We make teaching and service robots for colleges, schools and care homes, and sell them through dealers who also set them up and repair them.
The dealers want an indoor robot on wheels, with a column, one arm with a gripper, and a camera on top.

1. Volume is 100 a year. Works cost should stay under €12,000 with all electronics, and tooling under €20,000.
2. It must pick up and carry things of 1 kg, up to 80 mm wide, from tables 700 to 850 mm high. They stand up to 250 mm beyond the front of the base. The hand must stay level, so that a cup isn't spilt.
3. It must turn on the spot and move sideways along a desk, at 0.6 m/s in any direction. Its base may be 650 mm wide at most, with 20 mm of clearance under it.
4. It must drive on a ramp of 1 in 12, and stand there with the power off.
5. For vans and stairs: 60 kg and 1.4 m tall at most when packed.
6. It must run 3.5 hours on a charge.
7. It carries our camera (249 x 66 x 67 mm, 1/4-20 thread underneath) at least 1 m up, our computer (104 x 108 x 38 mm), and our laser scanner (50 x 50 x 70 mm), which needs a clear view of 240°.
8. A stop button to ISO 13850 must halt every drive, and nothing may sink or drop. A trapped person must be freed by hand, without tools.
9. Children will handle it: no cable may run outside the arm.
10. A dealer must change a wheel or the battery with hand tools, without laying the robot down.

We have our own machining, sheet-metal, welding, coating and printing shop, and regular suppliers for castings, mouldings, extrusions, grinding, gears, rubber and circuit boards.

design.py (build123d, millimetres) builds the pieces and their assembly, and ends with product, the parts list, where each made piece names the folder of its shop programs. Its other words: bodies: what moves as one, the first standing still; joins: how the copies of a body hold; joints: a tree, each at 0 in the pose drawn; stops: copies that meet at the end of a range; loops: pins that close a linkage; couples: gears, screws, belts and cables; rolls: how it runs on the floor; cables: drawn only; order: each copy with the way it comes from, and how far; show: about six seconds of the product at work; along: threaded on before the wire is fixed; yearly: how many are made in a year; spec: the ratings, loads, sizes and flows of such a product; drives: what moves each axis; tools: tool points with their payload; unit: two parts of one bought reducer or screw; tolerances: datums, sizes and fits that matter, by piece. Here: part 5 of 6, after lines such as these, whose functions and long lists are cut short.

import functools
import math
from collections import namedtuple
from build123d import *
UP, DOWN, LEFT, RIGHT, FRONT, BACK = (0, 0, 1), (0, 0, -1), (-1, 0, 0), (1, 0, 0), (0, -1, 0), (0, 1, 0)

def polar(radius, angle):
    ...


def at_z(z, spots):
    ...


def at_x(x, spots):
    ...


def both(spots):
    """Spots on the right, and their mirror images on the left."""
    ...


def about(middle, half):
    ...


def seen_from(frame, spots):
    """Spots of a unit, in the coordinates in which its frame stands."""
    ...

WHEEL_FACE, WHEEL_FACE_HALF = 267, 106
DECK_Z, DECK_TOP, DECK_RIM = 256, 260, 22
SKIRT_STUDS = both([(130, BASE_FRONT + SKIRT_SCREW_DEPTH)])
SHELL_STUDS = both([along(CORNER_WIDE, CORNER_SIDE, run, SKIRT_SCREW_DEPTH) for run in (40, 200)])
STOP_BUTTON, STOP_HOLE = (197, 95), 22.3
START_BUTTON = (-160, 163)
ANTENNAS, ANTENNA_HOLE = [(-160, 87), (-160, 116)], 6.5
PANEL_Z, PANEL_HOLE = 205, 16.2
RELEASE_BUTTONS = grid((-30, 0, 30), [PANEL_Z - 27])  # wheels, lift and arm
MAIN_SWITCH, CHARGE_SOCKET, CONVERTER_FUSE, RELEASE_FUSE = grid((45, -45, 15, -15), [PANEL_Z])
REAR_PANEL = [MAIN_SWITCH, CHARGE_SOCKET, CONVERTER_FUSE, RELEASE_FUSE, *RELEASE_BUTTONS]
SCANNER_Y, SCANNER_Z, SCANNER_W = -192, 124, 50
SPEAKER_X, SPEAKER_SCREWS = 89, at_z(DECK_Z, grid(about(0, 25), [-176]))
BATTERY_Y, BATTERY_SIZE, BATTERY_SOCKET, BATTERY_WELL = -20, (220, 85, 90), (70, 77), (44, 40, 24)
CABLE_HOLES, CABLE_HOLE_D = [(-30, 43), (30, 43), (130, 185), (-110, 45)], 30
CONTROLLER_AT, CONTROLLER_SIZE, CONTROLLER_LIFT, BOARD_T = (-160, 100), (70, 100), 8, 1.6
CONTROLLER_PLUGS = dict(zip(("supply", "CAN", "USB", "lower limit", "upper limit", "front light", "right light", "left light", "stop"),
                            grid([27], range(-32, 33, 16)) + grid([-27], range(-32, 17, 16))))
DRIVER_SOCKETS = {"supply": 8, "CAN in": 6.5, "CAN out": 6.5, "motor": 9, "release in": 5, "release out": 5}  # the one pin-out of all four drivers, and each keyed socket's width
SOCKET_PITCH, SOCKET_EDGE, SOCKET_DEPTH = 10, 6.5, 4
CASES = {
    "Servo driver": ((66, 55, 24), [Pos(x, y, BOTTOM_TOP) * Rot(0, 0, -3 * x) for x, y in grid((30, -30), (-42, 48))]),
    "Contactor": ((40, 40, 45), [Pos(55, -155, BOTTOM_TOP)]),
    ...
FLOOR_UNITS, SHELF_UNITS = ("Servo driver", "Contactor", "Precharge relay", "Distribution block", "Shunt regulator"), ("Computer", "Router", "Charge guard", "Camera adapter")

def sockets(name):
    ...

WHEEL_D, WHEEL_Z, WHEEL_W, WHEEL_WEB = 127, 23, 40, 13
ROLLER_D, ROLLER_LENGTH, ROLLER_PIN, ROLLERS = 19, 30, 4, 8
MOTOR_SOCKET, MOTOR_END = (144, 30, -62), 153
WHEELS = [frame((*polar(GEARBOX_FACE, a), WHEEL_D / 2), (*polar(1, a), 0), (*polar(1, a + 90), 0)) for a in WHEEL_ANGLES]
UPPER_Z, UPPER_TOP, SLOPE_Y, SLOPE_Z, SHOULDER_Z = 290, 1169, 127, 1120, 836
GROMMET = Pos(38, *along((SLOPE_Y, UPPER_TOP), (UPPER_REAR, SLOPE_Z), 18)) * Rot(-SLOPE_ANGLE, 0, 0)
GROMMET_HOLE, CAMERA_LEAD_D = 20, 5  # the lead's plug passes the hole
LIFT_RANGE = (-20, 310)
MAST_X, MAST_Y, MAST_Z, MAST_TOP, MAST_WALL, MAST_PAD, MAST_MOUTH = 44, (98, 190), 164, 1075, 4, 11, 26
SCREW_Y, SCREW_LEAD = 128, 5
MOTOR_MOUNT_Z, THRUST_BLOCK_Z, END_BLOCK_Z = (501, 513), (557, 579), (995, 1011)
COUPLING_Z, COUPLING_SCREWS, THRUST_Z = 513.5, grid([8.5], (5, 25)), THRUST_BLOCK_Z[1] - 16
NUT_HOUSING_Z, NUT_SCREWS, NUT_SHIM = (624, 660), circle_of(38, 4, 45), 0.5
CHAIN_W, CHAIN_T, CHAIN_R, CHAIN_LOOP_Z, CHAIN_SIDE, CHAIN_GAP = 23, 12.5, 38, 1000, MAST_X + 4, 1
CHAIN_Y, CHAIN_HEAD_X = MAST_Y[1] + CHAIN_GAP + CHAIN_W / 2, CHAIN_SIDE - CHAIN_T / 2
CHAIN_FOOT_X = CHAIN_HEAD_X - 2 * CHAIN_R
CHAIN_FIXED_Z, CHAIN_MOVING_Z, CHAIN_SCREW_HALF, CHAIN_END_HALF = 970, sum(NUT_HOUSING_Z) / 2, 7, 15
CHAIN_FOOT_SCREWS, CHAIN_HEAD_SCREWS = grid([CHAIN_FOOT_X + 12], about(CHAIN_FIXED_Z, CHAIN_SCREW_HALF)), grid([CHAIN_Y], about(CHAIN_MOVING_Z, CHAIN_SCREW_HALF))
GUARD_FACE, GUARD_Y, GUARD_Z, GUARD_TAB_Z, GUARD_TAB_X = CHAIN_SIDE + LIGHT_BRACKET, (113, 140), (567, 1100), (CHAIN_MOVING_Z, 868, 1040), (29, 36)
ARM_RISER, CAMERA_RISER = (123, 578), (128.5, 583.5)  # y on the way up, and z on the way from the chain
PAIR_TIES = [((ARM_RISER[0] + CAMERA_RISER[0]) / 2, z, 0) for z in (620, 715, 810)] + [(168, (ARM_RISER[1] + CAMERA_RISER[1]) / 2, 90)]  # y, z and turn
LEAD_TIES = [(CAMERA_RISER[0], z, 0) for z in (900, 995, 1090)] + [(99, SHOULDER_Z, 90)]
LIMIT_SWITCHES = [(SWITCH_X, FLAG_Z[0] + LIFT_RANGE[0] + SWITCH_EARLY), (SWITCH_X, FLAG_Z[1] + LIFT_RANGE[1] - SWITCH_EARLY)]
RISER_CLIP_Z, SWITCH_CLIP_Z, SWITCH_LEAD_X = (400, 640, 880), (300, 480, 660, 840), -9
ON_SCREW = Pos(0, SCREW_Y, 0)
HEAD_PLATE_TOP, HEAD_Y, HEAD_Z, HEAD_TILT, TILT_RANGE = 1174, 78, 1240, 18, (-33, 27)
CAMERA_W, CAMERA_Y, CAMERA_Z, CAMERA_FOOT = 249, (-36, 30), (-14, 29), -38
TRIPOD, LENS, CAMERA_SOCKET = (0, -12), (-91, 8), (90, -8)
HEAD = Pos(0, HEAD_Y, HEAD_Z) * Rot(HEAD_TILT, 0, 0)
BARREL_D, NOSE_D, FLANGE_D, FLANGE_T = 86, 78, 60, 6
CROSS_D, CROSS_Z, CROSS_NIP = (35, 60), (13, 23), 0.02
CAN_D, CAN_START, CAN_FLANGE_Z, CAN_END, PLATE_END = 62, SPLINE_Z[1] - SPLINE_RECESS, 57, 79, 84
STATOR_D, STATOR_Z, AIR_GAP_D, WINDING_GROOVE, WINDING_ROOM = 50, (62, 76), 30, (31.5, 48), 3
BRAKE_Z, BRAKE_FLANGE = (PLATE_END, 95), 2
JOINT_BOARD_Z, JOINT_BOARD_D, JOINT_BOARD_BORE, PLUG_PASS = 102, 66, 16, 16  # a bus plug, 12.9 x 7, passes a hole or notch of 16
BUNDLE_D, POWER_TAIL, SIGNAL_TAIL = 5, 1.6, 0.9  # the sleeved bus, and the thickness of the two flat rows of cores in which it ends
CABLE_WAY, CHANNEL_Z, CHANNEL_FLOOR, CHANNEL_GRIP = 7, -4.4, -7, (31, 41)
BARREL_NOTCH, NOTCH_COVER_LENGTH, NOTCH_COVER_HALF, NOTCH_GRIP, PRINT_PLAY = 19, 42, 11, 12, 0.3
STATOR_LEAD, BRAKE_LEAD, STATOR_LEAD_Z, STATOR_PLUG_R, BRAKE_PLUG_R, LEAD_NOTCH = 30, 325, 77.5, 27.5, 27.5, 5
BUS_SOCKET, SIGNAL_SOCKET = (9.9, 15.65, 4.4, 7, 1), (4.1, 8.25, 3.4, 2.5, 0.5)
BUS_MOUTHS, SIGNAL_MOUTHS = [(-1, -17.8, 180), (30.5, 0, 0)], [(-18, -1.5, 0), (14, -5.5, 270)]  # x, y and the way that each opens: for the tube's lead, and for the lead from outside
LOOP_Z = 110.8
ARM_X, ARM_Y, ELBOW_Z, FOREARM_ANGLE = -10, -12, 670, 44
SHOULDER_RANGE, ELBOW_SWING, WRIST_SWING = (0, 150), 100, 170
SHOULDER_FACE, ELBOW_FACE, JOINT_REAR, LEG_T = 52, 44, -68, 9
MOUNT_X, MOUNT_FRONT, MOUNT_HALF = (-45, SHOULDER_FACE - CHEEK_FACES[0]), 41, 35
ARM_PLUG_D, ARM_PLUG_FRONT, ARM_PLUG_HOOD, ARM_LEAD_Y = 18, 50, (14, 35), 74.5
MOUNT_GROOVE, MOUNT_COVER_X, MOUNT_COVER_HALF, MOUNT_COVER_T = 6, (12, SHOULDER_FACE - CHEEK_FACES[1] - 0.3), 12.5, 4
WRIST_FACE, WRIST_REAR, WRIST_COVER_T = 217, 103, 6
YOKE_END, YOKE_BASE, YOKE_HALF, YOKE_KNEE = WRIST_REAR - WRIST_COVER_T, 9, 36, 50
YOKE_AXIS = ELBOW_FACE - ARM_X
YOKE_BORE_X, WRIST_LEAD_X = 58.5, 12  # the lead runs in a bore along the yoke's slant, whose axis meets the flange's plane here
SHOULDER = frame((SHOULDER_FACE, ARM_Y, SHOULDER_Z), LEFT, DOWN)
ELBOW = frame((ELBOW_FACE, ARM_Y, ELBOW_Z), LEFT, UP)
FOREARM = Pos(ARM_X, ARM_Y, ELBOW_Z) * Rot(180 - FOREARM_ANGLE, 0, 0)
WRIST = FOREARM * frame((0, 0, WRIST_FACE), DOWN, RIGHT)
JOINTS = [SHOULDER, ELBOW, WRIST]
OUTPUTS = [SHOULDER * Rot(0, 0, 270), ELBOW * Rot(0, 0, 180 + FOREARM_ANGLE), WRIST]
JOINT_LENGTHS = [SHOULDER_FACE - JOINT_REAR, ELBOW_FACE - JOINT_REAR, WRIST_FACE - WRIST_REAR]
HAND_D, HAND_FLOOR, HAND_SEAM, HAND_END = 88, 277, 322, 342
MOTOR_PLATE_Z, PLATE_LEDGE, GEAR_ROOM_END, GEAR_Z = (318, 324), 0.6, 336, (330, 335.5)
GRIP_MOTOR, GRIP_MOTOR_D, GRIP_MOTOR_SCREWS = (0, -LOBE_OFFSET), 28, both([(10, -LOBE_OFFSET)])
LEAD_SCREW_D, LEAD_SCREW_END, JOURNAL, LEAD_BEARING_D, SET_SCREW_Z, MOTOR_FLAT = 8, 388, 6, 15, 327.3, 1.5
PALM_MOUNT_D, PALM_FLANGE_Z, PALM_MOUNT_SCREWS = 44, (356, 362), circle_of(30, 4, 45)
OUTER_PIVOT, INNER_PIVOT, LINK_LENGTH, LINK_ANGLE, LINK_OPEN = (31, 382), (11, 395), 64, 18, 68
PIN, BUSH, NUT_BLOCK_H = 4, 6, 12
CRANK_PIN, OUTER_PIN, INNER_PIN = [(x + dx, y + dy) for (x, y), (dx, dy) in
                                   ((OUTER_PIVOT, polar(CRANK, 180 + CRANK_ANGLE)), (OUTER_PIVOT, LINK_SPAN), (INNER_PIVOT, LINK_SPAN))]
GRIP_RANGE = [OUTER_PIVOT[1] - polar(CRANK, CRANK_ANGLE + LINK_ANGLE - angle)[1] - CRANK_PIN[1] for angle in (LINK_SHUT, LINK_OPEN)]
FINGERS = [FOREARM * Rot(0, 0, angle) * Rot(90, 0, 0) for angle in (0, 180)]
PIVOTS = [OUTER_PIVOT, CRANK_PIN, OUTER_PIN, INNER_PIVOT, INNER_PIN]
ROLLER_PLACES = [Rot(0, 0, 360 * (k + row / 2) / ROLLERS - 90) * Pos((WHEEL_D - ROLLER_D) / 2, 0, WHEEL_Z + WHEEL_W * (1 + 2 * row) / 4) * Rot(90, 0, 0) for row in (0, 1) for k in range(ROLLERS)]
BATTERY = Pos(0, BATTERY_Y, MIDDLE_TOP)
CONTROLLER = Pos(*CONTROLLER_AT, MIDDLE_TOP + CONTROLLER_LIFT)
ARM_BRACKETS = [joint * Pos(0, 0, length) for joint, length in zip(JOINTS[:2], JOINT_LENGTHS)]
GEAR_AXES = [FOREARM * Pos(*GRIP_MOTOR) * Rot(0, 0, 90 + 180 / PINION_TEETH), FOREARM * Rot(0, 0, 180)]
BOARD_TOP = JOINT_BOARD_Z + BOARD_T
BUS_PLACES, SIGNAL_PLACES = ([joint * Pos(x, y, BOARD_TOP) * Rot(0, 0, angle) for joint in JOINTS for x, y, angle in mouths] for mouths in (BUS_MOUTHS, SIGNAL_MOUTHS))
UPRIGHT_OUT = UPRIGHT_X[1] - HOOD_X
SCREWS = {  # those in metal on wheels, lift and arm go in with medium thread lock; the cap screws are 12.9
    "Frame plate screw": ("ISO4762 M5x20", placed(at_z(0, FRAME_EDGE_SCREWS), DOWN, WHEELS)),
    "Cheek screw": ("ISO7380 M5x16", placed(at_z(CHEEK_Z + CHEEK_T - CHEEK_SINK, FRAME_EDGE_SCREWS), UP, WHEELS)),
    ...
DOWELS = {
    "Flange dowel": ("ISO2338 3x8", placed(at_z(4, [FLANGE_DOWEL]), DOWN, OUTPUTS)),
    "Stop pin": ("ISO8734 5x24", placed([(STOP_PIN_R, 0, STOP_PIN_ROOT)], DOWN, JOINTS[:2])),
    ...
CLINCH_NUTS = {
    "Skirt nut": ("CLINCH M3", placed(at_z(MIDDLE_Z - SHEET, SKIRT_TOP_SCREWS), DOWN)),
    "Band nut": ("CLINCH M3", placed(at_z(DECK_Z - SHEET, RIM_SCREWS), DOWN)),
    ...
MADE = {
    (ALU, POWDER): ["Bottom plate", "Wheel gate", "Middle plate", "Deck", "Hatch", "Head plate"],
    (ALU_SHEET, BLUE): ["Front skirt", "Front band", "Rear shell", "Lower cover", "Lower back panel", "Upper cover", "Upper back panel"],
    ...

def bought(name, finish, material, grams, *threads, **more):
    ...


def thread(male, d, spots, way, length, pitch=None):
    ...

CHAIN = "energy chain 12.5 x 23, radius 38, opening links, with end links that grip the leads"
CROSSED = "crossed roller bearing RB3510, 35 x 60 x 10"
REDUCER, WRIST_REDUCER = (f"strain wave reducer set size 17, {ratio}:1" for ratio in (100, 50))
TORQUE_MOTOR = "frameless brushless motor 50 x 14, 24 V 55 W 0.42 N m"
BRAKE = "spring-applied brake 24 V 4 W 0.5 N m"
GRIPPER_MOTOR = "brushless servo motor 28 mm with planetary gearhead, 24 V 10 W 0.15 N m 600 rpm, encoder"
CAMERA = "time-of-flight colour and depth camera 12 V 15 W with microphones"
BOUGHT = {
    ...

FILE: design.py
    "Limit switch": bought("inductive limit switch 24 V, NPN, range 4 mm on all metals", "orange plastic", "PBT-GF30", 6),
    "Chain foot link": bought(CHAIN, "black plastic", "PA6", 8),
    "Chain head link": bought(CHAIN, "black plastic", "PA6", 7, thread(False, 3, at_x(CHAIN_SIDE, CHAIN_HEAD_SCREWS), LEFT, 3)),
    "Grommet": bought("slit cable grommet 5 x 20", "black rubber", "rubber", 2),
    "Plate grommet": bought("grommet 26 x 30 for a wall of 4", "black rubber", "rubber", 2),
    "Board grommet": bought("slit strain relief grommet 5 x 16", "black rubber", "rubber", 1),
    "Neck bush": bought("slit strain relief bush 5 x 16 x 10", "black rubber", "rubber", 2),
    "Channel grip": bought("rubber U-section for a lead of 5, 7 x 9.5 x 10", "black rubber", "rubber", 0.5),
    "Cable bush": bought("flared nylon bush 7 x 13 x 5", "white plastic", "PA6", 0.4),
    "Arm plug": bought("keyed plug and socket with crimp contacts, 4 x 9 A and 4 signal poles, in a rubber sleeve of 18 with an angled hood", "black rubber", "rubber", 12),
    "Bus socket": bought("Micro-Fit 3.0 right-angle header, 4 poles in a row, 8.5 A each", "black plastic", "PA6", 1),
    "Bus plug": bought("Micro-Fit 3.0 latching crimp housing, 4 poles in a row, 8.5 A each", "black plastic", "PA6", 1),
    "Signal socket": bought("JST GH right-angle header, 4 poles, 1 A", "white plastic", "PA6", 0.2),
    "Signal plug": bought("JST GH latching crimp housing, 4 poles, 1 A", "white plastic", "PA6", 0.1),
    "Stator plug": bought("keyed motor plug MR30, three poles, 15 A", "yellow plastic", "PA6", 1.5),
    "Riser clip": bought("self-adhesive cable clip 13 x 22", "black plastic", "PA6", 1.5),
    "Switch lead clip": bought("self-adhesive cable clip 13 x 7", "black plastic", "PA6", 1),
    **{name: bought("cable tie 3.6 x 100", "black plastic", "PA6", 0.3) for name in ("Pair tie", "Lead tie")},
    "Stop pin": bought("hardened dowel pin ISO 8734, 5 x 24", "steel", "steel 100Cr6", 3.7),
    "Wrist stop pin": bought("hardened dowel pin ISO 8734, 5 x 28", "blackened steel", "steel 100Cr6", 4.3),
    "Camera": bought(CAMERA, "black plastic", "ABS", 960, thread(False, 6.35, at_z(CAMERA_FOOT, [TRIPOD]), UP, 9, 1.27)),
    "Camera lens": bought(CAMERA, "#4a4e52 plastic", "PC", 5),
    "Tripod screw": bought("countersunk socket screw 1/4-20 x 1/2, 90 degree head", "blackened steel", "steel", 3.5, thread(True, 6.35, [(0, 0, -3.6)], DOWN, 9.1, 1.27)),
    "Tilt pivot": bought("shoulder screw 6 x 8, M5", "blackened steel", "steel", 4, thread(True, 5, [(0, 0, -UPRIGHT_OUT - 1)], DOWN, 6)),
    "Pivot washer": bought("thrust washer 6 x 12 x 1", "black plastic", "PA6", 0.1),
    "Friction washer": bought("fibre friction washer 4 x 9 x 1", "black plastic", "phenolic laminate", 0.1),
    "Lip seal": bought("shaft seal G 45 x 52 x 4", "black rubber", "rubber NBR", 5),
    "Rotor seal": bought("shaft seal G 10 x 14 x 3", "black rubber", "rubber NBR", 0.5),
    "Wave spring": bought("wave spring 22 x 26 for a 6803 bearing, 80 N", "steel", "spring steel", 0.3, flexible=True),
    "Crossed roller inner": bought(CROSSED, "steel", "steel", 58),
    "Crossed roller outer": bought(CROSSED, "steel", "steel", 72),
    **{(prefix + part).capitalize(): bought(name, "steel", "steel", grams) for prefix, name in (("", REDUCER), ("wrist ", WRIST_REDUCER))
       for part, grams in (("flexspline", 28), ("circular spline", 68), ("wave generator", 54))},
    "Stator": bought(TORQUE_MOTOR, "copper", "steel", 125),
    "Rotor": bought(TORQUE_MOTOR, "steel", "steel", 38),
    "Brake": bought(BRAKE, "zinc steel", "steel", 110),
    "Brake disc": bought(BRAKE, "blackened steel", "steel", 16),
    "Motor encoder ring": bought("reflective code disc 42 mm, 800 lines, on an aluminium cap hub for a shaft of 17", "aluminium", "aluminium", 8),
    "Output encoder ring": bought("encoder ring magnet 10 x 26 x 2.5, NdFeB N35, magnetised across", "nickel", "steel", 8.5),
    "Gripper motor": bought(GRIPPER_MOTOR, "steel", "steel", 105, thread(False, 2.5, at_z(MOTOR_PLATE_Z[0], [(x, 0) for x, _ in GRIP_MOTOR_SCREWS]), DOWN, 6)),
    "Gripper motor shaft": bought(GRIPPER_MOTOR, "steel", "steel", 3),
    "Gripper driver": bought("motor driver 24 V 2 A with CAN, 120 ohm bus terminator, enable input and current limit", "black plastic", "ABS", 14),
    "Lead screw nut": {"bought": "ISO4032 M5"},
    "Link bush": bought("sintered bronze bush 4 x 6 x 14", "bronze", "bronze", 1.5),
    "Pin clip": {"bought": "DIN6799 3.2"},
}
BLACK_SCREWS = ("Band", "Shell", "Speaker", "Deck screw", "Hatch", "Skirt top", "Head plate", "Upright", "Hood", "Cradle", "Wheel gate", "Tilt", "Mount", "Barrel", "Elbow cap", "Grease", "Tie", "Neck", "Gear cover", "Wrist cover", "Yoke base", "Upper cover", "Lower", "Back")
PIECES = {
    **{name: {"folder": name.lower().replace(" ", "_"), "material": material, "finish": finish} for (material, finish), names in MADE.items() for name in names},
    **{name: {"bought": standard, **({"finish": "blackened steel"} if name.startswith(BLACK_SCREWS) else {})} for name, (standard, _) in {**SCREWS, **DOWELS}.items()},
    **{name: {"bought": standard} for name, (standard, _) in CLINCH_NUTS.items()},
    **BOUGHT,
}
PIECES["Lead screw"]["threads"] = thread(True, LEAD_SCREW_D, [(0, 0, LEAD_SCREW_END)], DOWN, LEAD_SCREW_END - PALM_FLANGE_Z[0])
PIECES["Nut block"]["threads"] = thread(False, LEAD_SCREW_D, [(0, NUT_BLOCK_H / 2, 0)], FRONT, NUT_BLOCK_H)


def nth(k, *names):
    """Copy k, counted from 0, of each piece."""
    return [f"{name}-{k + 1}" for name in names]


def one(*names):
    return nth(0, *names)


def share(name, count, k=0):
    """The k-th run of count copies."""
    return [f"{name}-{k * count + n + 1}" for n in range(count)]


def lot(name, k=0, parts=1):
    """All screws, dowels or clinch nuts of that name, or the k-th of several equal parts."""
    return share(name, len({**SCREWS, **DOWELS, **CLINCH_NUTS}[name][1]) // parts, k)


def lots(*names):
    return [copy for name in names for copy in lot(name)]


def toward(unit, way=UP):
    return [round(v, 6) for v in (unit * Pos(*way)).position - unit.position]


def point(unit, spot=(0, 0, 0)):
    return [round(v, 4) for v in seen_from(unit, [spot])[0]]


def gear_set(k):
    """Flexspline, circular spline and wave generator of joint k."""
    return nth(k, "Flexspline", "Circular spline", "Wave generator") if k < 2 else one("Wrist flexspline", "Wrist circular spline", "Wrist wave generator")


def joint_output(k):
    return nth(k, "Output flange", "Cable bush", "Flange dowel", "Crossed roller inner", "Inner ring", "Cable tube", "Output encoder ring") + gear_set(k)[:1] + lot("Flexspline screw", k, 3)


def joint_case(k):
    return (nth(k, "Clamp ring", "Lip seal", "Crossed roller outer", "Gear housing", "Motor can", "Wave spring", "Stator", "Stator plug", "Bearing plate", "Brake", "Joint board", "Board grommet") + gear_set(k)[1:2]
            + share("Bus socket", 2, k) + share("Signal socket", 2, k) + share("Bus plug", 2, k) + share("Signal plug", 2, k)
            + share("Rotor bearing outer", 2, k) + share("Board standoff", 3, k) + [c for name in ("Tie", "Circular spline", "Brake", "Joint board") for c in lot(f"{name} screw", k, 3)])


def joint_rotor(k):
    return nth(k, "Rotor shaft", "Rotor", "Rotor seal", "Brake disc", "Motor encoder ring") + gear_set(k)[2:] + share("Rotor bearing inner", 2, k)


def link_pins(k, *which):
    return [f"{name}-{len(PIVOTS) * k + n + 1}" for n in which for name in ("Link pin", "Pin clip")]


WHEEL_NAMES, JOINT_NAMES, SIDES = ("right wheel", "rear wheel", "left wheel"), ("shoulder", "elbow", "wrist"), ("right", "left")
GUARD_TIES = share("Pair tie", len(PAIR_TIES)) + share("Lead tie", len(LEAD_TIES))
BODIES = {
    "base": one("Bottom plate"),
    **{name: nth(k, "Gearmotor shaft", "Wheel key", "Wheel axle", "Axle washer", "Axle screw", "Omni wheel", "Axle bearing inner") + lot("Wheel screw", k, 3) for k, name in enumerate(WHEEL_NAMES)},
    **{f"roller {n + 1}": nth(n, "Omni roller") for n in range(len(WHEELS) * len(ROLLER_PLACES))},
    "lift screw": one("Ball screw", "Coupling", "Lift motor shaft", "Thrust spacer", "Ball screw lock nut", "End bearing inner") + share("Thrust bearing inner", 2) + lots("Coupling screw", "Lock nut set screw"),
    "column": (one("Spine", "Ball nut", "Grease nipple", "Nut housing", "Nut shim", "Chain bracket", "Chain head link", "Upper cover", "Upper back panel", "Grommet", "Head plate", "Shoulder plate",
                   "Arm plug", "Mount cover", "Channel grip", "Shoulder cheek", "Hub cap")
               + share("Rail block", 4) + share("Cover bracket", 4) + share("Head upright", 2) + GUARD_TIES + joint_output(0)
               + lots("Ball nut screw", "Nut housing screw", "Block screw", "Bracket screw", "Chain head screw", "Upper cover screw", "Back panel screw", "Panel nut", "Head plate screw", "Upright screw",
                      "Mount screw", "Mount cheek screw", "Mount cover screw", "Spine dowel", "Cheek dowel", "Hub screw", "Bracket nut", "Chain bracket nut")),
    "head": one("Camera hood", "Camera cradle", "Camera", "Camera lens", "Tripod screw") + share("Tilt pivot", 2) + share("Hood cheek", 2) + share("Pivot washer", 4) + share("Friction washer", 2) + lots("Tilt clamp screw", "Hood screw", "Cradle screw"),
    "upper arm": (one("Shoulder barrel", "Shoulder bracket", "Upper arm link", "Elbow bracket", "Elbow cap", "Elbow barrel") + share("Notch cover", 2) + joint_case(0) + joint_case(1)
                  + lots("Link screw", "Barrel screw", "Elbow cap screw", "Link dowel", "Barrel dowel", "Stop pin")),
    "forearm": one("Elbow yoke", "Yoke cap", "Wrist stop pin", "Wrist cover", "Wrist housing") + nth(1, "Channel grip") + joint_output(1) + joint_case(2) + lots("Yoke hub screw", "Yoke base screw", "Yoke dowel", "Wrist cover screw"),
    "hand": (one("Neck", "Neck bush", "Gripper housing", "Gripper driver", "Gripper motor plate", "Gripper motor", "Gear cover", "Palm mount", "Palm") + joint_output(2) + share("Lead bearing outer", 2)
             + share("Link bush", 2, 0) + share("Link bush", 2, 2) + lots("Neck screw", "Hand screw", "Gripper driver screw", "Gripper motor screw", "Gear cover screw", "Palm mount screw", "Palm screw")
             + lots("Grease hole screw", "Neck dowel", "Palm mount dowel", "Palm dowel")),
    **{f"{name} rotor": joint_rotor(k) for k, name in enumerate(JOINT_NAMES)},
    "pinion": one("Gripper motor shaft", "Pinion", "Pinion set screw"),
    "lead screw": one("Lead screw", "Screw gear", "Gear set screw", "Lead screw nut") + share("Lead bearing inner", 2),
    "nut block": one("Nut block"),
    **{f"{side} outer link": nth(k, "Outer link") + link_pins(k, 0, 1, 2) for k, side in enumerate(SIDES)},
    **{f"{side} inner link": share("Inner link", 2, k) + link_pins(k, 3, 4) for k, side in enumerate(SIDES)},
    **{f"{side} finger": nth(k, "Finger", "Finger pad") + share("Link bush", 2, 2 * k + 1) for k, side in enumerate(SIDES)},
}


def joined(how, holder, *held):
    return [[copy, holder, how] for copy in held]


def joint_joins(k):
    """The faces of clamp ring, gear housing and can go together with flange sealant, which shuts in the reducer's grease."""
    flange, ring, can, shaft, tube = nth(k, "Output flange", "Clamp ring", "Motor can", "Rotor shaft", "Cable tube")
    return [*joined("press", flange, tube, *nth(k, "Flange dowel", "Cable bush")), *joined("press", ring, *nth(k, "Lip seal"), *(nth(k, "Stop pin") if k < 2 else one("Wrist stop pin"))),
            *joined("glue", can, *nth(k, "Stator")), *joined("glue", *nth(k, "Brake", "Stator plug")), *joined("snap", *nth(k, "Joint board", "Board grommet")),
            *joined("press", shaft, gear_set(k)[2], *nth(k, "Brake disc", "Rotor seal"), *share("Rotor bearing inner", 2, k)), *joined("glue", shaft, *nth(k, "Rotor", "Motor encoder ring")),
            *joined("glue", tube, *nth(k, "Output encoder ring")), *joined("glue", *nth(k, "Bearing plate"), *nth(2 * k + 1, "Rotor bearing outer")),
            *joined("solder", *nth(k, "Joint board"), *share("Bus socket", 2, k), *share("Signal socket", 2, k)),
            *[[*nth(n, f"{kind} plug", f"{kind} socket"), "snap"] for kind in ("Bus", "Signal") for n in (2 * k, 2 * k + 1)]]


# Locating dowels (m6 in H7, all captive) and self-clinching nuts are drawn at their holes' sizes
JOINS = [
    *[join for sheet, name in (("Front skirt", "Skirt"), ("Front band", "Band"), ("Rear shell", "Shell"), ("Upper back panel", "Panel"), ("Chain bracket", "Chain bracket"))
      for join in joined("press", f"{sheet}-1", *lot(f"{name} nut"))],
    *[join for k in range(4) for join in joined("press", f"Cover bracket-{k + 1}", *lot("Bracket nut", k, 4))],
    *[[*nth(k, "Axle bearing inner", "Wheel axle"), "press"] for k in range(3)],
    *joined("clamp", "Coupling-1", "Lift motor shaft-1", "Ball screw-1"),
    *joined("press", "Ball screw-1", "End bearing inner-1"),
    *[[*nth(k, "Lift buffer", "Buffer post"), "glue"] for k in range(4)],
    *joined("glue", "Collar-1", *share("Wiper strip", 4)), *joined("glue", "Mast-1", *share("Riser clip", 3), *share("Switch lead clip", len(SWITCH_CLIP_Z))), *joined("linked", "Chain bracket-1", *GUARD_TIES),
    *joined("snap", "Upper back panel-1", "Grommet-1"), *joined("snap", "Middle plate-1", *share("Plate grommet", 4)),
    *joined("press", "Elbow yoke-1", "Yoke cap-1"), *joined("glue", "Elbow yoke-1", "Channel grip-2"), *joined("glue", "Shoulder cheek-1", "Channel grip-1"),
    *joined("press", "Spine-1", "Arm plug-1"), *joined("press", "Neck-1", "Neck bush-1", "Neck dowel-1"),
    *[join for holder, name in (("Spine", "Spine"), ("Shoulder cheek", "Cheek"), ("Palm mount", "Palm mount"), ("Palm", "Palm")) for join in joined("press", f"{holder}-1", *lot(f"{name} dowel"))],
    *[join for k in range(3) for join in joint_joins(k)],
    *joined("press", "Shoulder barrel-1", *lot("Barrel dowel", 0, 2)), *joined("press", "Elbow barrel-1", *lot("Barrel dowel", 1, 2)),
    *joined("press", "Upper arm link-1", *lot("Link dowel")), *joined("press", "Wrist cover-1", *lot("Yoke dowel")),
    *joined("press", "Gripper motor plate-1", "Lead bearing outer-1"), *joined("press", "Gear cover-1", "Lead bearing outer-2"),
    *joined("press", "Palm-1", *share("Link bush", 2, 0), *share("Link bush", 2, 2)),
    *[join for k in range(2) for join in joined("press", f"Finger-{k + 1}", *share("Link bush", 2, 2 * k + 1)) + joined("glue", *nth(k, "Finger", "Finger pad"))],
]


def hinge(name, on, moves, unit, spot=(0, 0, 0), way=UP, **more):
    return {"name": name, "type": "hinge", "on": on, "moves": moves, "at": point(unit, spot), "axis": toward(unit, way), **more}

AXES = [
    *[hinge(name, "base", name, unit, (0, 0, WHEEL_Z + WHEEL_W / 2)) for name, unit in zip(WHEEL_NAMES, WHEELS)],
    *[hinge(f"roller {k * len(ROLLER_PLACES) + n + 1}", name, f"roller {k * len(ROLLER_PLACES) + n + 1}", unit * place) for k, (name, unit) in enumerate(zip(WHEEL_NAMES, WHEELS)) for n, place in enumerate(ROLLER_PLACES)],
    {"name": "lift", "type": "slide", "on": "base", "moves": "column", "at": [0, SCREW_Y, NUT_HOUSING_Z[0]], "axis": UP, "range": LIFT_RANGE},
    hinge("lift screw", "base", "lift screw", ON_SCREW, (0, 0, THRUST_Z)),
    hinge("head tilt", "column", "head", HEAD, way=RIGHT, range=TILT_RANGE, holds_by=["Friction washer-1", "Head upright-1"]),
    # These are each joint's own ranges; the controller keeps the arm off the column and the deck. A pin stops each of them 1 to 2 degrees further on
    hinge("shoulder", "column", "upper arm", SHOULDER, (0, 0, sum(CROSS_Z) / 2), range=SHOULDER_RANGE),
    hinge("elbow", "upper arm", "forearm", ELBOW, (0, 0, sum(CROSS_Z) / 2), range=about(-FOREARM_ANGLE, ELBOW_SWING)),
    hinge("wrist", "forearm", "hand", WRIST, (0, 0, sum(CROSS_Z) / 2), range=about(0, WRIST_SWING)),
    *[hinge(f"{name} rotor", on, f"{name} rotor", unit, (0, 0, STATOR_Z[0])) for name, on, unit in zip(JOINT_NAMES, ("upper arm", "upper arm", "forearm"), JOINTS)],
    {"name": "gripper", "type": "slide", "on": "hand", "moves": "nut block", "at": point(FOREARM, (0, 0, CRANK_PIN[1])), "axis": toward(FOREARM), "range": GRIP_RANGE},
    hinge("lead screw", "hand", "lead screw", FOREARM, (0, 0, GEAR_Z[0])),
    hinge("pinion", "hand", "pinion", GEAR_AXES[0], (0, 0, GEAR_Z[0])),
    *[hinge(f"{side} {name}", on.format(side), f"{side} {name}", unit, (*spot, 0)) for side, unit in zip(SIDES, FINGERS)
      for name, on, spot in (("outer link", "hand", OUTER_PIVOT), ("inner link", "hand", INNER_PIVOT), ("finger", "{} outer link", OUTER_PIN))],
]


def put(names, way=None, travel=0):
    return {"put": [names] if isinstance(names, str) else list(names), **({"from": list(way), "travel": travel} if way else {})}


def group(name, way, travel, *steps):
    """Built aside, and then brought in as one."""
    flat = [step for some in steps for step in (some if isinstance(some, list) else [some])]
    return [{"group": name, "steps": flat}, put("@" + name, way, travel)]


def fit(name, k=0, parts=1):
    """A step for each direction in which these screws, dowels or clinch nuts go in."""
    standard, places = {**SCREWS, **DOWELS, **CLINCH_NUTS}[name]
    ways = {}
    for copy in lot(name, k, parts):
        ways.setdefault(tuple(toward(places[int(copy.rpartition("-")[2]) - 1])), []).append(copy)
    return [put(some, way, 4 if name in CLINCH_NUTS else float(standard.split("x")[-1]) + 3) for way, some in ways.items()]


def wheel_steps(k):
    """The bearing is pressed on while the axle stands on the anvil, after the wheel, whose bore it would not pass. Then all three slide on to the gearmotor's shaft."""
    out, inward = toward(WHEELS[k]), toward(WHEELS[k], DOWN)
    axle = group(WHEEL_NAMES[k] + " axle", out, 40, put(nth(k, "Wheel axle")), put(nth(k, "Omni wheel") + share("Omni roller", 2 * ROLLERS, k), out, 60), fit("Wheel screw", k, 3),
                 put(nth(k, "Axle bearing inner", "Axle bearing outer"), out, 12))
    return group(WHEEL_NAMES[k] + " unit", UP, 140, put(nth(k, "Gearbox plate")), put(nth(k, "Wheel gearmotor", "Gearmotor shaft"), inward, 45), fit("Gearbox screw", k, 3),
                 put(nth(k, "Wheel key"), toward(WHEELS[k], RIGHT), 12), axle, put(nth(k, "Axle washer"), out, 40), fit("Axle screw", k, 3),
                 put(share("Wheel side plate", 2, k), out, 70), fit("Frame plate screw", k, 3), put(nth(k, "Wheel cheek"), out, 20), fit("Cheek screw", k, 3))


def joint_steps(k, housing):
    name, rear, front = JOINT_NAMES[k], toward(JOINTS[k]), toward(JOINTS[k], DOWN)
    flexspline, spline, generator = gear_set(k)
    bearing = lambda n: nth(2 * k + n, "Rotor bearing inner", "Rotor bearing outer")
    motor = group(name + " motor", front, 100, put(nth(k, "Motor can")), put(nth(k, "Wave spring"), rear, 32), put(nth(k, "Stator"), rear, 28),
                  group(name + " shaft", rear, 45, put(nth(k, "Rotor shaft")), put(nth(k, "Rotor"), rear, 42), put(bearing(0), front, 20), put(bearing(1), rear, 24)), put(nth(k, "Bearing plate"), rear, 25),
                  put(nth(k, "Brake", "Brake disc"), rear, 18), fit("Brake screw", k, 3), put(nth(k, "Stator plug"), rear, 15), put(share("Board standoff", 3, k), rear, 20), put(nth(k, "Motor encoder ring"), rear, 10),
                  put(generator, front, 12), put(spline, front, 14), fit("Circular spline screw", k, 3))
    output = group(name + " output", front, 100, put(nth(k, "Output flange")), fit("Flange dowel", k, 3), put(nth(k, "Cable bush"), front, 12),
                   group(name + " seal", rear, 25, put(nth(k, "Clamp ring")), put(nth(k, "Lip seal"), front, 8), fit("Stop pin", k, 2) if k < 2 else fit("Wrist stop pin")),
                   put(nth(k, "Crossed roller inner", "Crossed roller outer"), rear, 14), put(nth(k, "Gear housing"), rear, 14), put(nth(k, "Cable tube"), rear, 45),
                   put(nth(k, "Inner ring"), rear, 80), put(flexspline, rear, 80), fit("Flexspline screw", k, 3))
    board = group(name + " board", rear, 22, put(nth(k, "Joint board")), put(share("Bus socket", 2, k) + share("Signal socket", 2, k), rear, 6))
    return [put(housing), *motor, *output, *fit("Tie screw", k, 3), put(nth(k, "Rotor seal"), rear, 28), put(nth(k, "Output encoder ring"), rear, 25),
            *board, *fit("Joint board screw", k, 3), *(fit("Barrel dowel", k, 2) if k < 2 else [])]


def plug_steps(k):
    """The tube's lead is threaded with bare contacts, and gets its grommet and housings here. The barrel's notch takes the outer plug, and its cover goes over it."""
    plugs = [{**put(nth(n, f"{kind} plug")), "path": [[(0.7 * size[0] + 0.2) * v for v in toward(places[n], RIGHT)], [20 * v for v in toward(places[n])]]}
             for kind, places, size in (("Bus", BUS_PLACES, BUS_SOCKET), ("Signal", SIGNAL_PLACES, SIGNAL_SOCKET)) for n in (2 * k, 2 * k + 1)]
    return [put(nth(k, "Board grommet"), toward(JOINTS[k]), 22), *plugs, *([put(nth(k, "Notch cover"), toward(JOINTS[k], RIGHT), 10)] if k < 2 else [])]


def finger_steps(k):
    out, top, under = toward(FINGERS[k], RIGHT), toward(FINGERS[k]), toward(FINGERS[k], DOWN)
    pins = share("Link pin", len(PIVOTS), k)
    return [put(nth(k, "Outer link"), out, 60),
            *group(SIDES[k] + " fingertip", toward(FOREARM), 40, put(nth(k, "Finger")), put(share("Link bush", 2, 2 * k + 1), top, 16), put(nth(k, "Finger pad"), toward(FINGERS[k], LEFT), 5)),
            put(nth(2 * k, "Inner link"), under, 20), put(nth(2 * k + 1, "Inner link"), top, 20), put(pins, top, 30), *[put(clip, out, 3.5) for clip in share("Pin clip", len(PIVOTS), k)]]


TIP, ROOT = toward(FOREARM), toward(FOREARM, DOWN)
LIFT_STEPS = group(
    "lift", UP, 120, put("Mast-1"), put("Mast foot-1", DOWN, 20), fit("Mast screw"), put(share("Lift rail", 2), FRONT, 20), fit("Rail screw"), put(["Rail block-1", "Rail block-3"], UP, 540),
    group("screw drive", UP, 720, put(one("Ball screw", "Ball nut")), put("Grease nipple-1", BACK, 10), put("Nut housing-1", UP, 400), fit("Ball nut screw"),
          put(one("End bearing inner", "End bearing outer"), UP, 14),
          group("thrust bearing", DOWN, 60, put("Thrust block-1"), *[put(nth(k, "Thrust bearing inner", "Thrust bearing outer"), UP, 20) for k in (0, 1)], put("Thrust cap-1", UP, 10),
                fit("Thrust cap screw"), put(share("Buffer post", 2) + share("Lift buffer", 2), UP, 12)),
          put("Thrust spacer-1", DOWN, 40), put("Ball screw lock nut-1", DOWN, 40), fit("Lock nut set screw"), put("Coupling-1", DOWN, 20),
          group("lift motor", DOWN, 30, put("Lift motor mount-1"), put(one("Lift motor", "Lift motor shaft"), DOWN, 30), fit("Lift motor screw")), fit("Coupling screw"),
          group("end block", UP, 45, put("Screw end block-1"), put(share("Buffer post", 2, 1) + share("Lift buffer", 2, 1), DOWN, 12))),
    fit("Lift block screw"), put(["Rail block-2", "Rail block-4"], UP, 400), put(share("Limit switch", 2), BACK, 20), fit("Limit switch screw"),
    put(share("Switch lead clip", len(SWITCH_CLIP_Z)) + share("Riser clip", 3), BACK, 15), put("Nut shim-1", FRONT, 20), group("spine", FRONT, 20, put("Spine-1"), put("Arm plug-1", BACK, 25)),
    fit("Spine dowel"), fit("Block screw"), fit("Nut housing screw"), group("chain bracket", RIGHT, 60, put("Chain bracket-1"), fit("Chain bracket nut")),
    *[group(f"cover bracket {k + 1}", way, 40, put(nth(k, "Cover bracket")), fit("Bracket nut", k, 4)) for k, way in enumerate((RIGHT, LEFT) * 2)], fit("Bracket screw"),
    put("Chain foot link-1", BACK, 30), fit("Chain foot screw"), put("Chain head link-1", BACK, 30), fit("Chain head screw"), {"put": GUARD_TIES, "in_place": "tied"})
GRIPPER_STEPS = group(
    "gripper", TIP, 60, put("Gear cover-1"), put(nth(1, "Lead bearing inner", "Lead bearing outer"), ROOT, 20), put("Lead screw-1", TIP, 60),
    group("palm", TIP, 60, put("Palm mount-1"), fit("Palm mount dowel"), put("Nut block-1", TIP, 20),
          group("palm frame", TIP, 40, put("Palm-1"), fit("Palm dowel"), put(share("Link bush", 2, 0) + share("Link bush", 2, 2), toward(FINGERS[0]), 16)), fit("Palm screw")),
    fit("Palm mount screw"), fit("Grease hole screw"), put("Screw gear-1", ROOT, 30),
    group("gripper drive", ROOT, 30, put("Gripper motor plate-1"), put(one("Lead bearing inner", "Lead bearing outer"), TIP, 8), put(one("Gripper motor", "Gripper motor shaft"), ROOT, 25),
          fit("Gripper motor screw"), put("Pinion-1", TIP, 14), fit("Pinion set screw")),
    put("Lead screw nut-1", ROOT, 45), put("Gear set screw-1", toward(GEAR_AXES[1], RIGHT), HAND_D / 2), finger_steps(0), finger_steps(1))
ARM_STEPS = group(
    "arm", LEFT, 160, joint_steps(2, "Wrist housing-1"), plug_steps(2), group("wrist cover", ROOT, 20, put("Wrist cover-1"), fit("Yoke dowel")), fit("Wrist cover screw"),
    put("Elbow yoke-1", ROOT, 20), fit("Yoke base screw"), put("Channel grip-2", LEFT, 12),
    put("Neck-1", TIP, 20), fit("Neck screw"), fit("Neck dowel"), put("Neck bush-1", TIP, 15), put("Gripper housing-1", TIP, 20), fit("Hand screw"), put("Gripper driver-1", TIP, 50), fit("Gripper driver screw"),
    GRIPPER_STEPS, fit("Gear cover screw"),
    group("elbow joint", LEFT, 120, joint_steps(1, "Elbow barrel-1")), fit("Yoke hub screw"), put("Yoke cap-1", RIGHT, 8), plug_steps(1),
    group("upper arm", LEFT, 100, put("Upper arm link-1"), put(lot("Link dowel", 0, 2), UP, 15), put(lot("Link dowel", 1, 2), DOWN, 15), put("Shoulder bracket-1", UP, 20), put("Elbow bracket-1", DOWN, 20),
          fit("Link screw")),
    fit("Barrel screw", 1, 2), put("Elbow cap-1", LEFT, 10), fit("Elbow cap screw"))
ORDER = [step for some in [
    put("Bottom plate-1"), put(share("Light bar", 3), UP, 15), fit("Light screw"), put(share("Servo driver", 4) + one(*FLOOR_UNITS[1:]), UP, 30), fit("Driver screw"),
    put(share("Mast post", 4), UP, 60), fit("Post foot screw"), *[wheel_steps(k) for k in range(3)], fit("Frame foot screw"),
    *[put(nth(k, "Wheel gate"), toward(unit), 10) for k, unit in enumerate(WHEELS)], fit("Wheel gate screw"), put(share("Cover stud", len(SKIRT_STUDS + SHELL_STUDS)), UP, 10),
    group("middle plate", UP, 60, put("Middle plate-1"), put(share("Plate grommet", 4), UP, 10), put(share("Deck post", 6), UP, 20), fit("Deck post screw"), put("Converter-1", DOWN, 20), fit("Converter screw"),
          group("scanner", DOWN, 60, put("Scanner bracket-1"), put("Laser scanner-1", UP, 40), fit("Scanner screw")), fit("Scanner bracket screw"),
          put(one(*SHELF_UNITS), UP, 110), fit("Computer screw"), put(share("Controller standoff", 4), UP, 12), put("Controller board-1", UP, 110), fit("Controller screw")),
    fit("Frame top screw"), LIFT_STEPS, fit("Mast foot screw"), group("skirt", FRONT, 200, put("Front skirt-1"), fit("Skirt nut")), fit("Skirt top screw"),
    group("rear shell", BACK, 320, put("Rear shell-1"), fit("Shell nut"), put(one("Main switch", "Charging socket", "Fuse holder", "Release fuse") + share("Release button", 3), BACK, 45),
          put(share("Socket nut", len(REAR_PANEL)), FRONT, 45)),
    group("deck", UP, 1000, put("Deck-1"), put("Foot ring-1", UP, 20), fit("Foot ring screw"), put(one("Stop switch", "Stop button"), UP, 45), put("Stop switch nut-1", DOWN, 45),
          put("Start button-1", UP, 25), put(nth(len(REAR_PANEL), "Socket nut"), DOWN, 25),
          put(share("Antenna", 2), UP, 15), put(share("Antenna nut", 2), DOWN, 15), group("band", DOWN, 50, put("Front band-1"), fit("Band nut")), fit("Band screw"),
          put(share("Speaker", 2), DOWN, 80), fit("Speaker screw"), put("Band bar-1", DOWN, 20), fit("Band bar screw")),
    fit("Deck screw"), fit("Shell screw"),
    group("battery", UP, 120, put("Battery-1"), put("Battery flange-1", RIGHT, 20), put("Battery flange-2", LEFT, 20), fit("Battery side screw")), fit("Battery foot screw"),
    put("Hatch-1", UP, 30), fit("Hatch screw"), put("Upper cover-1", FRONT, 200), fit("Upper cover screw"),
    group("back panel", BACK, 120, put("Upper back panel-1"), fit("Panel nut"), put("Grommet-1", toward(GROMMET), 8)), fit("Back panel screw"), put("Lower cover-1", FRONT, 210),
    group("collar", UP, 540, put("Collar-1"), put("Wiper strip-1", LEFT, 10), put("Wiper strip-2", RIGHT, 10), put("Wiper strip-3", BACK, 10), put("Wiper strip-4", FRONT, 10)), fit("Lower cover screw"),
    put("Lower back panel-1", BACK, 30), fit("Lower panel screw"),
    group("head stand", UP, 20, put("Head plate-1"), put(share("Head upright", 2), UP, 20), fit("Upright screw")), fit("Head plate screw"),
    group("camera", UP, 90, put("Camera cradle-1"), put("Hood cheek-1", RIGHT, 15), put("Hood cheek-2", LEFT, 15), fit("Cradle screw"),
          put(one("Camera", "Camera lens"), toward(HEAD, FRONT), 70), put("Tripod screw-1", toward(HEAD, DOWN), 16), put("Camera hood-1", toward(HEAD), 15), fit("Hood screw")),
    put(["Pivot washer-1", "Pivot washer-3"] + share("Friction washer", 2), FRONT, 45), put("Pivot washer-2", RIGHT, 5), put("Pivot washer-4", LEFT, 5),
    put("Tilt pivot-1", RIGHT, 16), put("Tilt pivot-2", LEFT, 16), fit("Tilt clamp screw"),
    group("shoulder mount", FRONT, 30, put("Shoulder cheek-1"), fit("Cheek dowel"), put("Shoulder plate-1", BACK, 20), fit("Mount cheek screw")), fit("Mount screw"),
    put("Channel grip-1", LEFT, 12), put("Mount cover-1", FRONT, 15), fit("Mount cover screw"),
    group("shoulder joint", LEFT, 140, joint_steps(0, "Shoulder barrel-1")), put("Hub cap-1", RIGHT, 15), fit("Hub screw"), plug_steps(0), ARM_STEPS, fit("Barrel screw", 0, 2),
] for step in (some if isinstance(some, list) else [some])]


def cable(d, finish, *way):
    """A cable along its corners, each rounded to 3.5 diameters, or to its fourth number, where there is room. A body's name stands before the corners that it carries."""
    corners, radii = [], [item[3] if len(item) > 3 else 3.5 * d for item in way if not isinstance(item, str)]
    for item in way:
        body = item if isinstance(item, str) else body
        corners += [] if isinstance(item, str) else [(body, Vector(*item[:3]))]
    runs = [b - a for (_, a), (_, b) in zip(corners, corners[1:])]
    turns = [0, *(math.radians(a.get_angle(b)) for a, b in zip(runs, runs[1:])), 0]
    wanted = [radius * math.tan(turn / 2) for radius, turn in zip(radii, turns)]
    room = [min(1, run.length / (a + b + 0.5)) for run, a, b in zip(runs, wanted, wanted[1:])]
    through = [(*corners[0], runs[0])]
    for k, (body, corner) in enumerate(corners[1:-1]):
        before, after, back, turn = runs[k].normalized(), runs[k + 1].normalized(), wanted[k + 1] * min(room[k:k + 2]), turns[k + 1]
        middle = corner + (after - before).normalized() * back * math.tan(turn / 4) if turn > 0.01 else corner
        through += [(body, corner - before * back, before), (body, middle, before + after), (body, corner + after * back, after)] if turn > 0.01 else [(body, corner, before)]
    through.append((*corners[-1], runs[-1]))
    return {"d": d, "finish": finish, "through": [[body, [round(v, 2) for v in spot], [round(v, 4) for v in heading.normalized()]] for body, spot, heading in through]}


def plug(name, k, z, copy=0):
    """The floor of socket k of a cased unit, and the corner over it at height z."""
    x, y, floor = point(CASES[name][1][copy], sockets(name)[k])
    return [(x, y, floor), (x, y, z)]


def driver(copy, socket, z):
    return plug("Servo driver", [*DRIVER_SOCKETS].index(socket), z, copy)


def controller(name, z):
    x, y, top = point(CONTROLLER, (*CONTROLLER_PLUGS[name], BOARD_T))
    return [(x, y, top + 1), (x, y, z)]


def hole(k, dx, dy, z0, z1):
    """Through cable hole k of the middle plate, off its centre by dx and dy."""
    return [(CABLE_HOLES[k][0] + dx, CABLE_HOLES[k][1] + dy, z) for z in (z0, z1)]


def wheel_motor(k, z):
    x, y, top = point(WHEELS[k], MOTOR_SOCKET)
    return [(x, y, z), (x, y, top)]


def light(k, run, z):
    x, y, top = point(CASES["Light bar"][1][k], (run, 0, 0))
    return [(x, y, z), (x, y, top)]


def chain_way(y):
    """From the foot link over the loop to the head link."""
    top = CHAIN_LOOP_Z + CHAIN_R
    return [(CHAIN_FOOT_X, y, CHAIN_FIXED_Z + CHAIN_END_HALF), (CHAIN_FOOT_X, y, top, CHAIN_R), (CHAIN_HEAD_X, y, top, CHAIN_R), "column", (CHAIN_HEAD_X, y, CHAIN_MOVING_Z + CHAIN_END_HALF)]


def guard_way(lane, y, z):
    """From the chain's head link out under the guard's ear, and along its face to the foot of the way up."""
    under = CHAIN_MOVING_Z - CHAIN_END_HALF
    return [(CHAIN_HEAD_X, lane, under - 7, BUS_BEND), (ON_GUARD, lane, under - 21, BUS_BEND), (ON_GUARD, lane, z, BUS_BEND), (ON_GUARD, y, z)]


def link_way(k):
    """From under the notch cover of joint k into the bore of the upper arm's link."""
    start, corner = seen_from(ARM_BRACKETS[k], [(ON_BARREL, 0, NOTCH_GRIP - NOTCH_COVER_LENGTH), (ON_BARREL, 0, JOINT_REAR - ARM_X)])
    return [start, (*corner, BUS_BEND)]


def flange_way(k):
    """From the channel in the cheek into the cable tube of joint k."""
    corner, inside = seen_from(OUTPUTS[k], [(0, 0, CHANNEL_Z), (0, 0, CROSS_Z[1])])
    return [(*corner, BUS_BEND), inside]


def tube_way(k):
    """The end of the sleeve, in the grommet that grips it."""
    return seen_from(JOINTS[k], [(0, 0, GROMMET_TOP)])


def plug_back(mouth, size, *runs):
    """Places in line behind a plug, the last of them its back."""
    x, y, angle = mouth
    return [(x + dx, y + dy, BOARD_TOP + size[2] / 2) for dx, dy in (polar(size[3] + run, angle) for run in (*runs, 0))]


def tails(k, body):
    """Inside a joint's closed room the cores of each lead run on as two flat rows, to the power and the signal plug."""
    sleeve_end = (BARREL_D / 2 + BUNDLE_D / 2, 0, JOINT_LENGTHS[k] - NOTCH_COVER_LENGTH + NOTCH_GRIP) if k < 2 else WRIST_LEAD_END
    x, _, z = sleeve_end
    power_in = [(x + 0.5, 0.8, z), (x + 0.5, 0, BOARD_TOP + BUS_SOCKET[2] / 2), *plug_back(BUS_MOUTHS[1], BUS_SOCKET)] if k < 2 else [
        (x, -0.8, z), (x - 2, -0.8, z - 2), (x - 2, -3, LOOP_Z - 1), (38, -11, LOOP_Z - 1), (50, -11, LOOP_Z - 3), *plug_back(BUS_MOUTHS[1], BUS_SOCKET, 12.5)]
    signal_in = [(x, -1.2, z), (x, -4.5, BOARD_TOP - 3), (x, -4.5, LOOP_Z - 1.6), (28, -4.5, LOOP_Z - 1.6), (22, -13.5, LOOP_Z - 2.5)] if k < 2 else [
        (x, 1.2, z), (x - 4, 1.2, z - 4), (x - 8, -4, LOOP_Z + 0.5), (x - 8, -14, LOOP_Z - 0.5)]
    ways = [(POWER_TAIL, POWER, [(0, -0.8, GROMMET_TOP), (0, -0.8, LOOP_Z), (-17, -6, LOOP_Z - 1.5), *plug_back(BUS_MOUTHS[0], BUS_SOCKET, 9)]),
            (SIGNAL_TAIL, SIGNAL, [(0, 1.2, GROMMET_TOP), (0, 1.2, LOOP_Z - 1), (-7, 1.2, LOOP_Z - 1), *plug_back(SIGNAL_MOUTHS[0], SIGNAL_SOCKET, 5.5)]),
            (POWER_TAIL, POWER, power_in), (SIGNAL_TAIL, SIGNAL, signal_in + plug_back(SIGNAL_MOUTHS[1], SIGNAL_SOCKET, 6))]
    return [cable(d, finish, body, *seen_from(JOINTS[k], way)) for d, finish, way in ways]


def joint_leads(k, body):
    """The stator's lead ends in the plug on the brake's flange, on to which the board is pushed; the brake's lead comes round the board's edge to its socket."""
    radial = lambda angle, *spots: seen_from(JOINTS[k], [(*polar(r, angle), z) for r, z in spots])
    return [cable(2, SLEEVE, body, *radial(STATOR_LEAD, (23, STATOR_LEAD_Z), (STATOR_PLUG_R + 2.2, STATOR_LEAD_Z), (STATOR_PLUG_R + 2.2, PLATE_END + BRAKE_FLANGE))),
            cable(1.5, POWER, body, *radial(BRAKE_LEAD, (23, PLATE_END + 7), (JOINT_BOARD_D / 2, PLATE_END + 7), (JOINT_BOARD_D / 2, BOARD_TOP + 2), (BRAKE_PLUG_R, BOARD_TOP + 2)))]


def button(k, dx, dz, run):
    """A terminal of release button k, and the corner behind it."""
    x, z = RELEASE_BUTTONS[k]
    return [(x + dx, y, z + dz) for y in (BUTTON_BACK, BUTTON_BACK - run)]


def feed(k, z):
    return plug("Distribution block", k, z)


POWER, SIGNAL, SLEEVE = "red rubber", "grey rubber", "black rubber"
BATTERY_PLUS, BATTERY_MINUS, BATTERY_CHARGE = seen_from(BATTERY, [(x, BATTERY_SIZE[1] / 2 - BATTERY_WELL[1] - SOCKET_DEPTH, BATTERY_SOCKET[1]) for x in (*about(BATTERY_SOCKET[0], 3.6)[::-1], -BATTERY_SOCKET[0])])
STUD_IN, STUD_OUT = seen_from(CASES["Contactor"][1][0], both([(10, 0, CASES["Contactor"][0][2] + 8)]))
CONTACTOR_SIDE = point(CASES["Contactor"][1][0])[0] - CASES["Contactor"][0][0] / 2
SWITCH_BACK, FUSE_BACK, BUTTON_BACK, STOP_Z, SPEAKER_BACK = WHEEL_FACE - 30, WHEEL_FACE - 40, WHEEL_FACE - 20, DECK_TOP - 40, -171
CAMERA_LANE, ARM_LANE = about(CHAIN_Y, 4.5)
BUS_BEND, ON_GUARD, ON_BARREL, IN_GROOVE = 3.05 * BUNDLE_D, GUARD_FACE + BUNDLE_D / 2, BARREL_D / 2 + BUNDLE_D / 2, MOUNT_FRONT + MOUNT_GROOVE / 2
GROMMET_TOP, WRIST_LEAD_END = BOARD_TOP + 1.5, (YOKE_AXIS - YOKE_END + YOKE_BORE_X, 0, WRIST_FACE - YOKE_END)
RIGHT_DRIVER, LIFT_DRIVER, LEFT_DRIVER, REAR_DRIVER = range(4)
CABLES = [
    # battery, main switch, contactor and distribution block
    cable(4, POWER, "base", BATTERY_PLUS, (BATTERY_PLUS[0], 150, BATTERY_PLUS[2]), (42, 212, PANEL_Z), (42, SWITCH_BACK, PANEL_Z)),
    cable(4, SLEEVE, "base", BATTERY_MINUS, (BATTERY_MINUS[0], 42, BATTERY_MINUS[2]), *hole(1, 7, -4, 205, 122), (83, -50, 100), *feed(9, 100)[::-1]),
    cable(4, POWER, "base", (48.5, SWITCH_BACK, PANEL_Z), (48.5, 220, PANEL_Z), *hole(2, 0, 6, 195, 112), (104, -100, 112), (*STUD_IN[:2], 112), STUD_IN),
    cable(4, POWER, "base", STUD_OUT, (*STUD_OUT[:2], 102), *feed(7, 102)[::-1]),
    *[cable(2, POWER, "base", (x, y - 4, z), (x, y - 4, z + rise), *plug("Precharge relay", k, z + rise)[::-1])
      for k, (x, y, z), rise in ((0, STUD_OUT, 8), (1, STUD_IN, 14))],
    cable(2, SIGNAL, "base", (CONTACTOR_SIDE, -140, 66), (0, -138, 66), *plug("Precharge relay", 2, 66)[::-1]),
    cable(4, POWER, "base", *feed(8, 84), (78, 20, 84), *plug("Shunt regulator", 0, 84)[::-1]),
    cable(6, POWER, "base", *feed(6, 90), (34, -55, 90), *driver(RIGHT_DRIVER, "supply", 90)[::-1]),
    cable(6, POWER, "base", *feed(0, 86), *driver(LEFT_DRIVER, "supply", 86)[::-1]),
    cable(6, POWER, "base", *feed(1, 88), *driver(REAR_DRIVER, "supply", 88)[::-1]),
    cable(6, POWER, "base", *feed(4, 88), (14, -40, 80), (14, 50, 78), *driver(LIFT_DRIVER, "supply", 78)[::-1]),
    # charging
    cable(4, POWER, "base", BATTERY_CHARGE, (BATTERY_CHARGE[0], 60, BATTERY_CHARGE[2]), *plug("Charge guard", 1, 218)[::-1]),
    cable(4, POWER, "base", *plug("Charge guard", 0, 212), (-80, 200, 212), (CHARGE_SOCKET[0], 230, PANEL_Z), (CHARGE_SOCKET[0], WHEEL_FACE - 16, PANEL_Z)),
    # converter
    cable(3, POWER, "base", (MAIN_SWITCH[0], SWITCH_BACK, 210), (MAIN_SWITCH[0], 207, 222), (CONVERTER_FUSE[0], 205, 222), (CONVERTER_FUSE[0], FUSE_BACK, 208)),
    cable(3, POWER, "base", (CONVERTER_FUSE[0], FUSE_BACK, 202), (CONVERTER_FUSE[0], 197, 200), (54, 197, 188), (54, 70, 188), *hole(1, -1, -8, 188, 114), *plug("Converter", 0, 114)[::-1]),
    cable(3, SLEEVE, "base", *plug("Converter", 1, 116), *feed(2, 84)[::-1]),
    cable(4, POWER, "base", *plug("Converter", 2, 116), (20, -60, 126), (90, -30, 130), *hole(2, -6, -4, 122, 222), *plug("Computer", 5, 222)[::-1]),
    cable(3, POWER, "base", *plug("Converter", 3, 116), *hole(0, 6, -5, 116, 176), (-20, 75, 174), (-53, 85, 174), (-53, 203, 174), (-44, 222, 192), *plug("Camera adapter", 1, 192)[::-1]),
    cable(3, POWER, "base", *plug("Converter", 4, 116), *hole(3, 6, 0, 116, 186), *controller("supply", 186)[::-1]),
    cable(3, POWER, "base", *plug("Converter", 5, 110), *hole(3, 0, -6, 110, 226), *plug("Router", 2, 226)[::-1]),
    # drives of the base
    cable(6, SLEEVE, "base", *driver(RIGHT_DRIVER, "motor", 120), *wheel_motor(0, 120)),
    cable(6, SLEEVE, "base", *driver(REAR_DRIVER, "motor", 120), (-70, 100, 120), *wheel_motor(1, 120)),
    cable(6, SLEEVE, "base", *driver(LEFT_DRIVER, "motor", 116), *wheel_motor(2, 116)),
    cable(7, SLEEVE, "base", *driver(LIFT_DRIVER, "motor", 85), *hole(1, 1, 6, 120, 195), (0, 76, 240), (0, 76, MOTOR_MOUNT_Z[0] - 110), (0, SCREW_Y - 27, MOTOR_MOUNT_Z[0] - 110)),
    cable(3, SIGNAL, "base", *controller("CAN", 194), *hole(3, 3, 7, 194, 100), *driver(REAR_DRIVER, "CAN in", 100)[::-1]),
    cable(3, SIGNAL, "base", *driver(REAR_DRIVER, "CAN out", 70), (-66, 8, 70), *driver(LEFT_DRIVER, "CAN in", 70)[::-1]),
    cable(3, SIGNAL, "base", *driver(LEFT_DRIVER, "CAN out", 70), *driver(RIGHT_DRIVER, "CAN in", 70)[::-1]),
    cable(3, SIGNAL, "base", *driver(RIGHT_DRIVER, "CAN out", 70), (67, -25, 70), (67, 50, 70), *driver(LIFT_DRIVER, "CAN in", 70)[::-1]),
    cable(3, SIGNAL, "base", *driver(LIFT_DRIVER, "CAN out", 76), (34, 40, 78), (28, 0, 102), *feed(5, 102)[::-1]),
    # brake release
    cable(2, POWER, "base", (42, SWITCH_BACK, 201), (42, 222, 194), (RELEASE_FUSE[0] + 12, 213, 196), (RELEASE_FUSE[0] + 3, 213, PANEL_Z), (RELEASE_FUSE[0] + 3, FUSE_BACK, PANEL_Z)),
    cable(2, POWER, "base", (RELEASE_FUSE[0] - 3, FUSE_BACK, PANEL_Z), (RELEASE_FUSE[0] - 3, 218, PANEL_Z), (RELEASE_FUSE[0] - 12, 220, 193), *button(0, -2.5, 3, 16)[::-1]),
    *[cable(2, POWER, "base", *button(k, 2.5, 3, 8), *button(k + 1, -2.5, 3, 8)[::-1]) for k in range(2)],
    cable(2, SIGNAL, "base", *button(0, 0, -3, 14), (112, 226, 175), *hole(2, -8, 4, 175, 126), (96, 60, 126), (76, -6, 126), (68, -28, 124), (56, -54, 123), *driver(RIGHT_DRIVER, "release in", 112)[::-1]),
    cable(2, SIGNAL, "base", *driver(RIGHT_DRIVER, "release out", 64), *driver(LEFT_DRIVER, "release in", 64)[::-1]),
    cable(2, SIGNAL, "base", *driver(LEFT_DRIVER, "release out", 64), (-63, -5, 64), (-63, 52, 64), *driver(REAR_DRIVER, "release in", 64)[::-1]),
    cable(2, SIGNAL, "base", *button(1, 0, -3, 11), (116, 230, 175), *hole(2, -1, -10, 175, 134), (116, 150, 126), (104, 110, 98), (100, 70, 98), (72, 40, 98), *driver(LIFT_DRIVER, "release in", 98)[::-1]),
    cable(2, SIGNAL, "base", *button(2, 0, -3, 8), (120, 234, 175), *hole(2, 10, 5, 175, 128), (142, 170, 128), (128, 100, 128), *feed(10, 128)[::-1]),
    # stop circuit, limit switches and lights
    cable(3, SIGNAL, "base", *controller("stop", 236), (-90, 198, 240), (-60, 217, 240), (0, 217, 240), (100, 196, 236), (190, 160, 202), (STOP_BUTTON[0], STOP_BUTTON[1] + 4, 202), (STOP_BUTTON[0], STOP_BUTTON[1] + 4, STOP_Z)),
    cable(3, SIGNAL, "base", (STOP_BUTTON[0] - 4, STOP_BUTTON[1], STOP_Z), (STOP_BUTTON[0] - 4, STOP_BUTTON[1], 206), *hole(2, 6, -3, 206, 104), (112, -100, 104), (100, -150, 66), (75, -150, 66)),
    *[cable(2.5, SIGNAL, "base", *controller(name, low), (-66, 150, low), (-66, MAST_Y[1] + 3.5, low), (riser, MAST_Y[1] + 3.5, low), (riser, MAST_Y[1] + 3.5, z), (x - 17, MAST_Y[1] + 3.5, z))
      for name, riser, low, (x, z) in zip(("lower limit", "upper limit"), about(SWITCH_LEAD_X, 1.5)[::-1], (180, 184), LIMIT_SWITCHES)],
    cable(2.5, SIGNAL, "base", *controller("front light", 180), *hole(3, -5, -4, 180, 102), (-20, -100, 102), *light(0, 10, 102)),
    cable(2.5, SIGNAL, "base", *controller("right light", 200), *hole(3, -8, 3, 200, 134), (-122, -10, 134), (120, -20, 134), *light(1, -60, 134)),
    cable(2.5, SIGNAL, "base", *controller("left light", 206), *hole(3, -3, 10.5, 206, 96), *light(2, 0, 96)),
    # computer
    cable(3, SIGNAL, "base", *plug("Computer", 3, 206), (70, 88, 200), (-70, 88, 200), *controller("USB", 200)[::-1]),
    cable(4, SIGNAL, "base", *plug("Computer", 4, 228), (85, 160, 246), (40, 226, 244), (-60, 226, 228), (-92, 196, 228), *plug("Router", 3, 228)[::-1]),
    cable(3, SIGNAL, "base", *plug("Computer", 0, 205), *hole(1, -8, 0, 205, 140), (62, -60, 140), (62, -100, 124), (58, -157, 118), (12, -150, 118), (12, -158, 138), (12, SCANNER_Y + SCANNER_W / 2, 138)),
    cable(3, SIGNAL, "base", *plug("Computer", 1, 230), (148, 20, 230), (148, -120, 230), (SPEAKER_X + 20, -150, 210), (SPEAKER_X + 20, SPEAKER_BACK, 210)),
    cable(3, SIGNAL, "base", *[(side * (SPEAKER_X - 20), y, 210) for side, y in ((1, SPEAKER_BACK), (1, -155), (-1, -155), (-1, SPEAKER_BACK))]),
    cable(2.5, SIGNAL, "base", *plug("Computer", 6, 204), (80, 228, 188), (30, 238, 190), (-70, 242, 190), (-120, 225, 196), (-172, 205, 196), (*START_BUTTON, 206), (*START_BUTTON, DECK_TOP - 20)),
    cable(5, SLEEVE, "base", *plug("Computer", 2, 214), (64, 110, 214), (64, 206, 186), *plug("Camera adapter", 0, 186)[::-1]),
    *[cable(2, SLEEVE, "base", *plug("Router", k, z), (*spot, z), (*spot, DECK_TOP - 12)) for k, (spot, z) in enumerate(zip(ANTENNAS, (214, 220)))],
    # Up the column. The energy chain is fast to its two end links and rolls between them; its links are drawn as one band
    cable(CHAIN_T, "black plastic", "base", *chain_way(CHAIN_Y)),
    cable(CAMERA_LEAD_D, SLEEVE, "base", *plug("Camera adapter", 2, 190), (CHAIN_FOOT_X, CAMERA_LANE, 225), *chain_way(CAMERA_LANE), *guard_way(CAMERA_LANE, *CAMERA_RISER), (ON_GUARD, CAMERA_RISER[0], GUARD_Z[1] + 6),
          *seen_from(GROMMET, [(0, 0, -24), (0, 0, 22)]), "head", *seen_from(HEAD, [(CAMERA_SOCKET[0], CAMERA_Y[1] + run, CAMERA_SOCKET[1]) for run in (28, 0)])),
    cable(BUNDLE_D, SLEEVE, "base", *feed(3, 96), (-10, 0, 104), *hole(0, -4, 6, 112, 208), (-58, 90, 208), (-58, 205, 208), (CHAIN_FOOT_X, ARM_LANE, 260), *chain_way(ARM_LANE), *guard_way(ARM_LANE, *ARM_RISER),
          (ON_GUARD, ARM_RISER[0], SHOULDER_Z), (ON_GUARD, ARM_LEAD_Y, SHOULDER_Z), (ARM_PLUG_HOOD[1], ARM_LEAD_Y, SHOULDER_Z)),
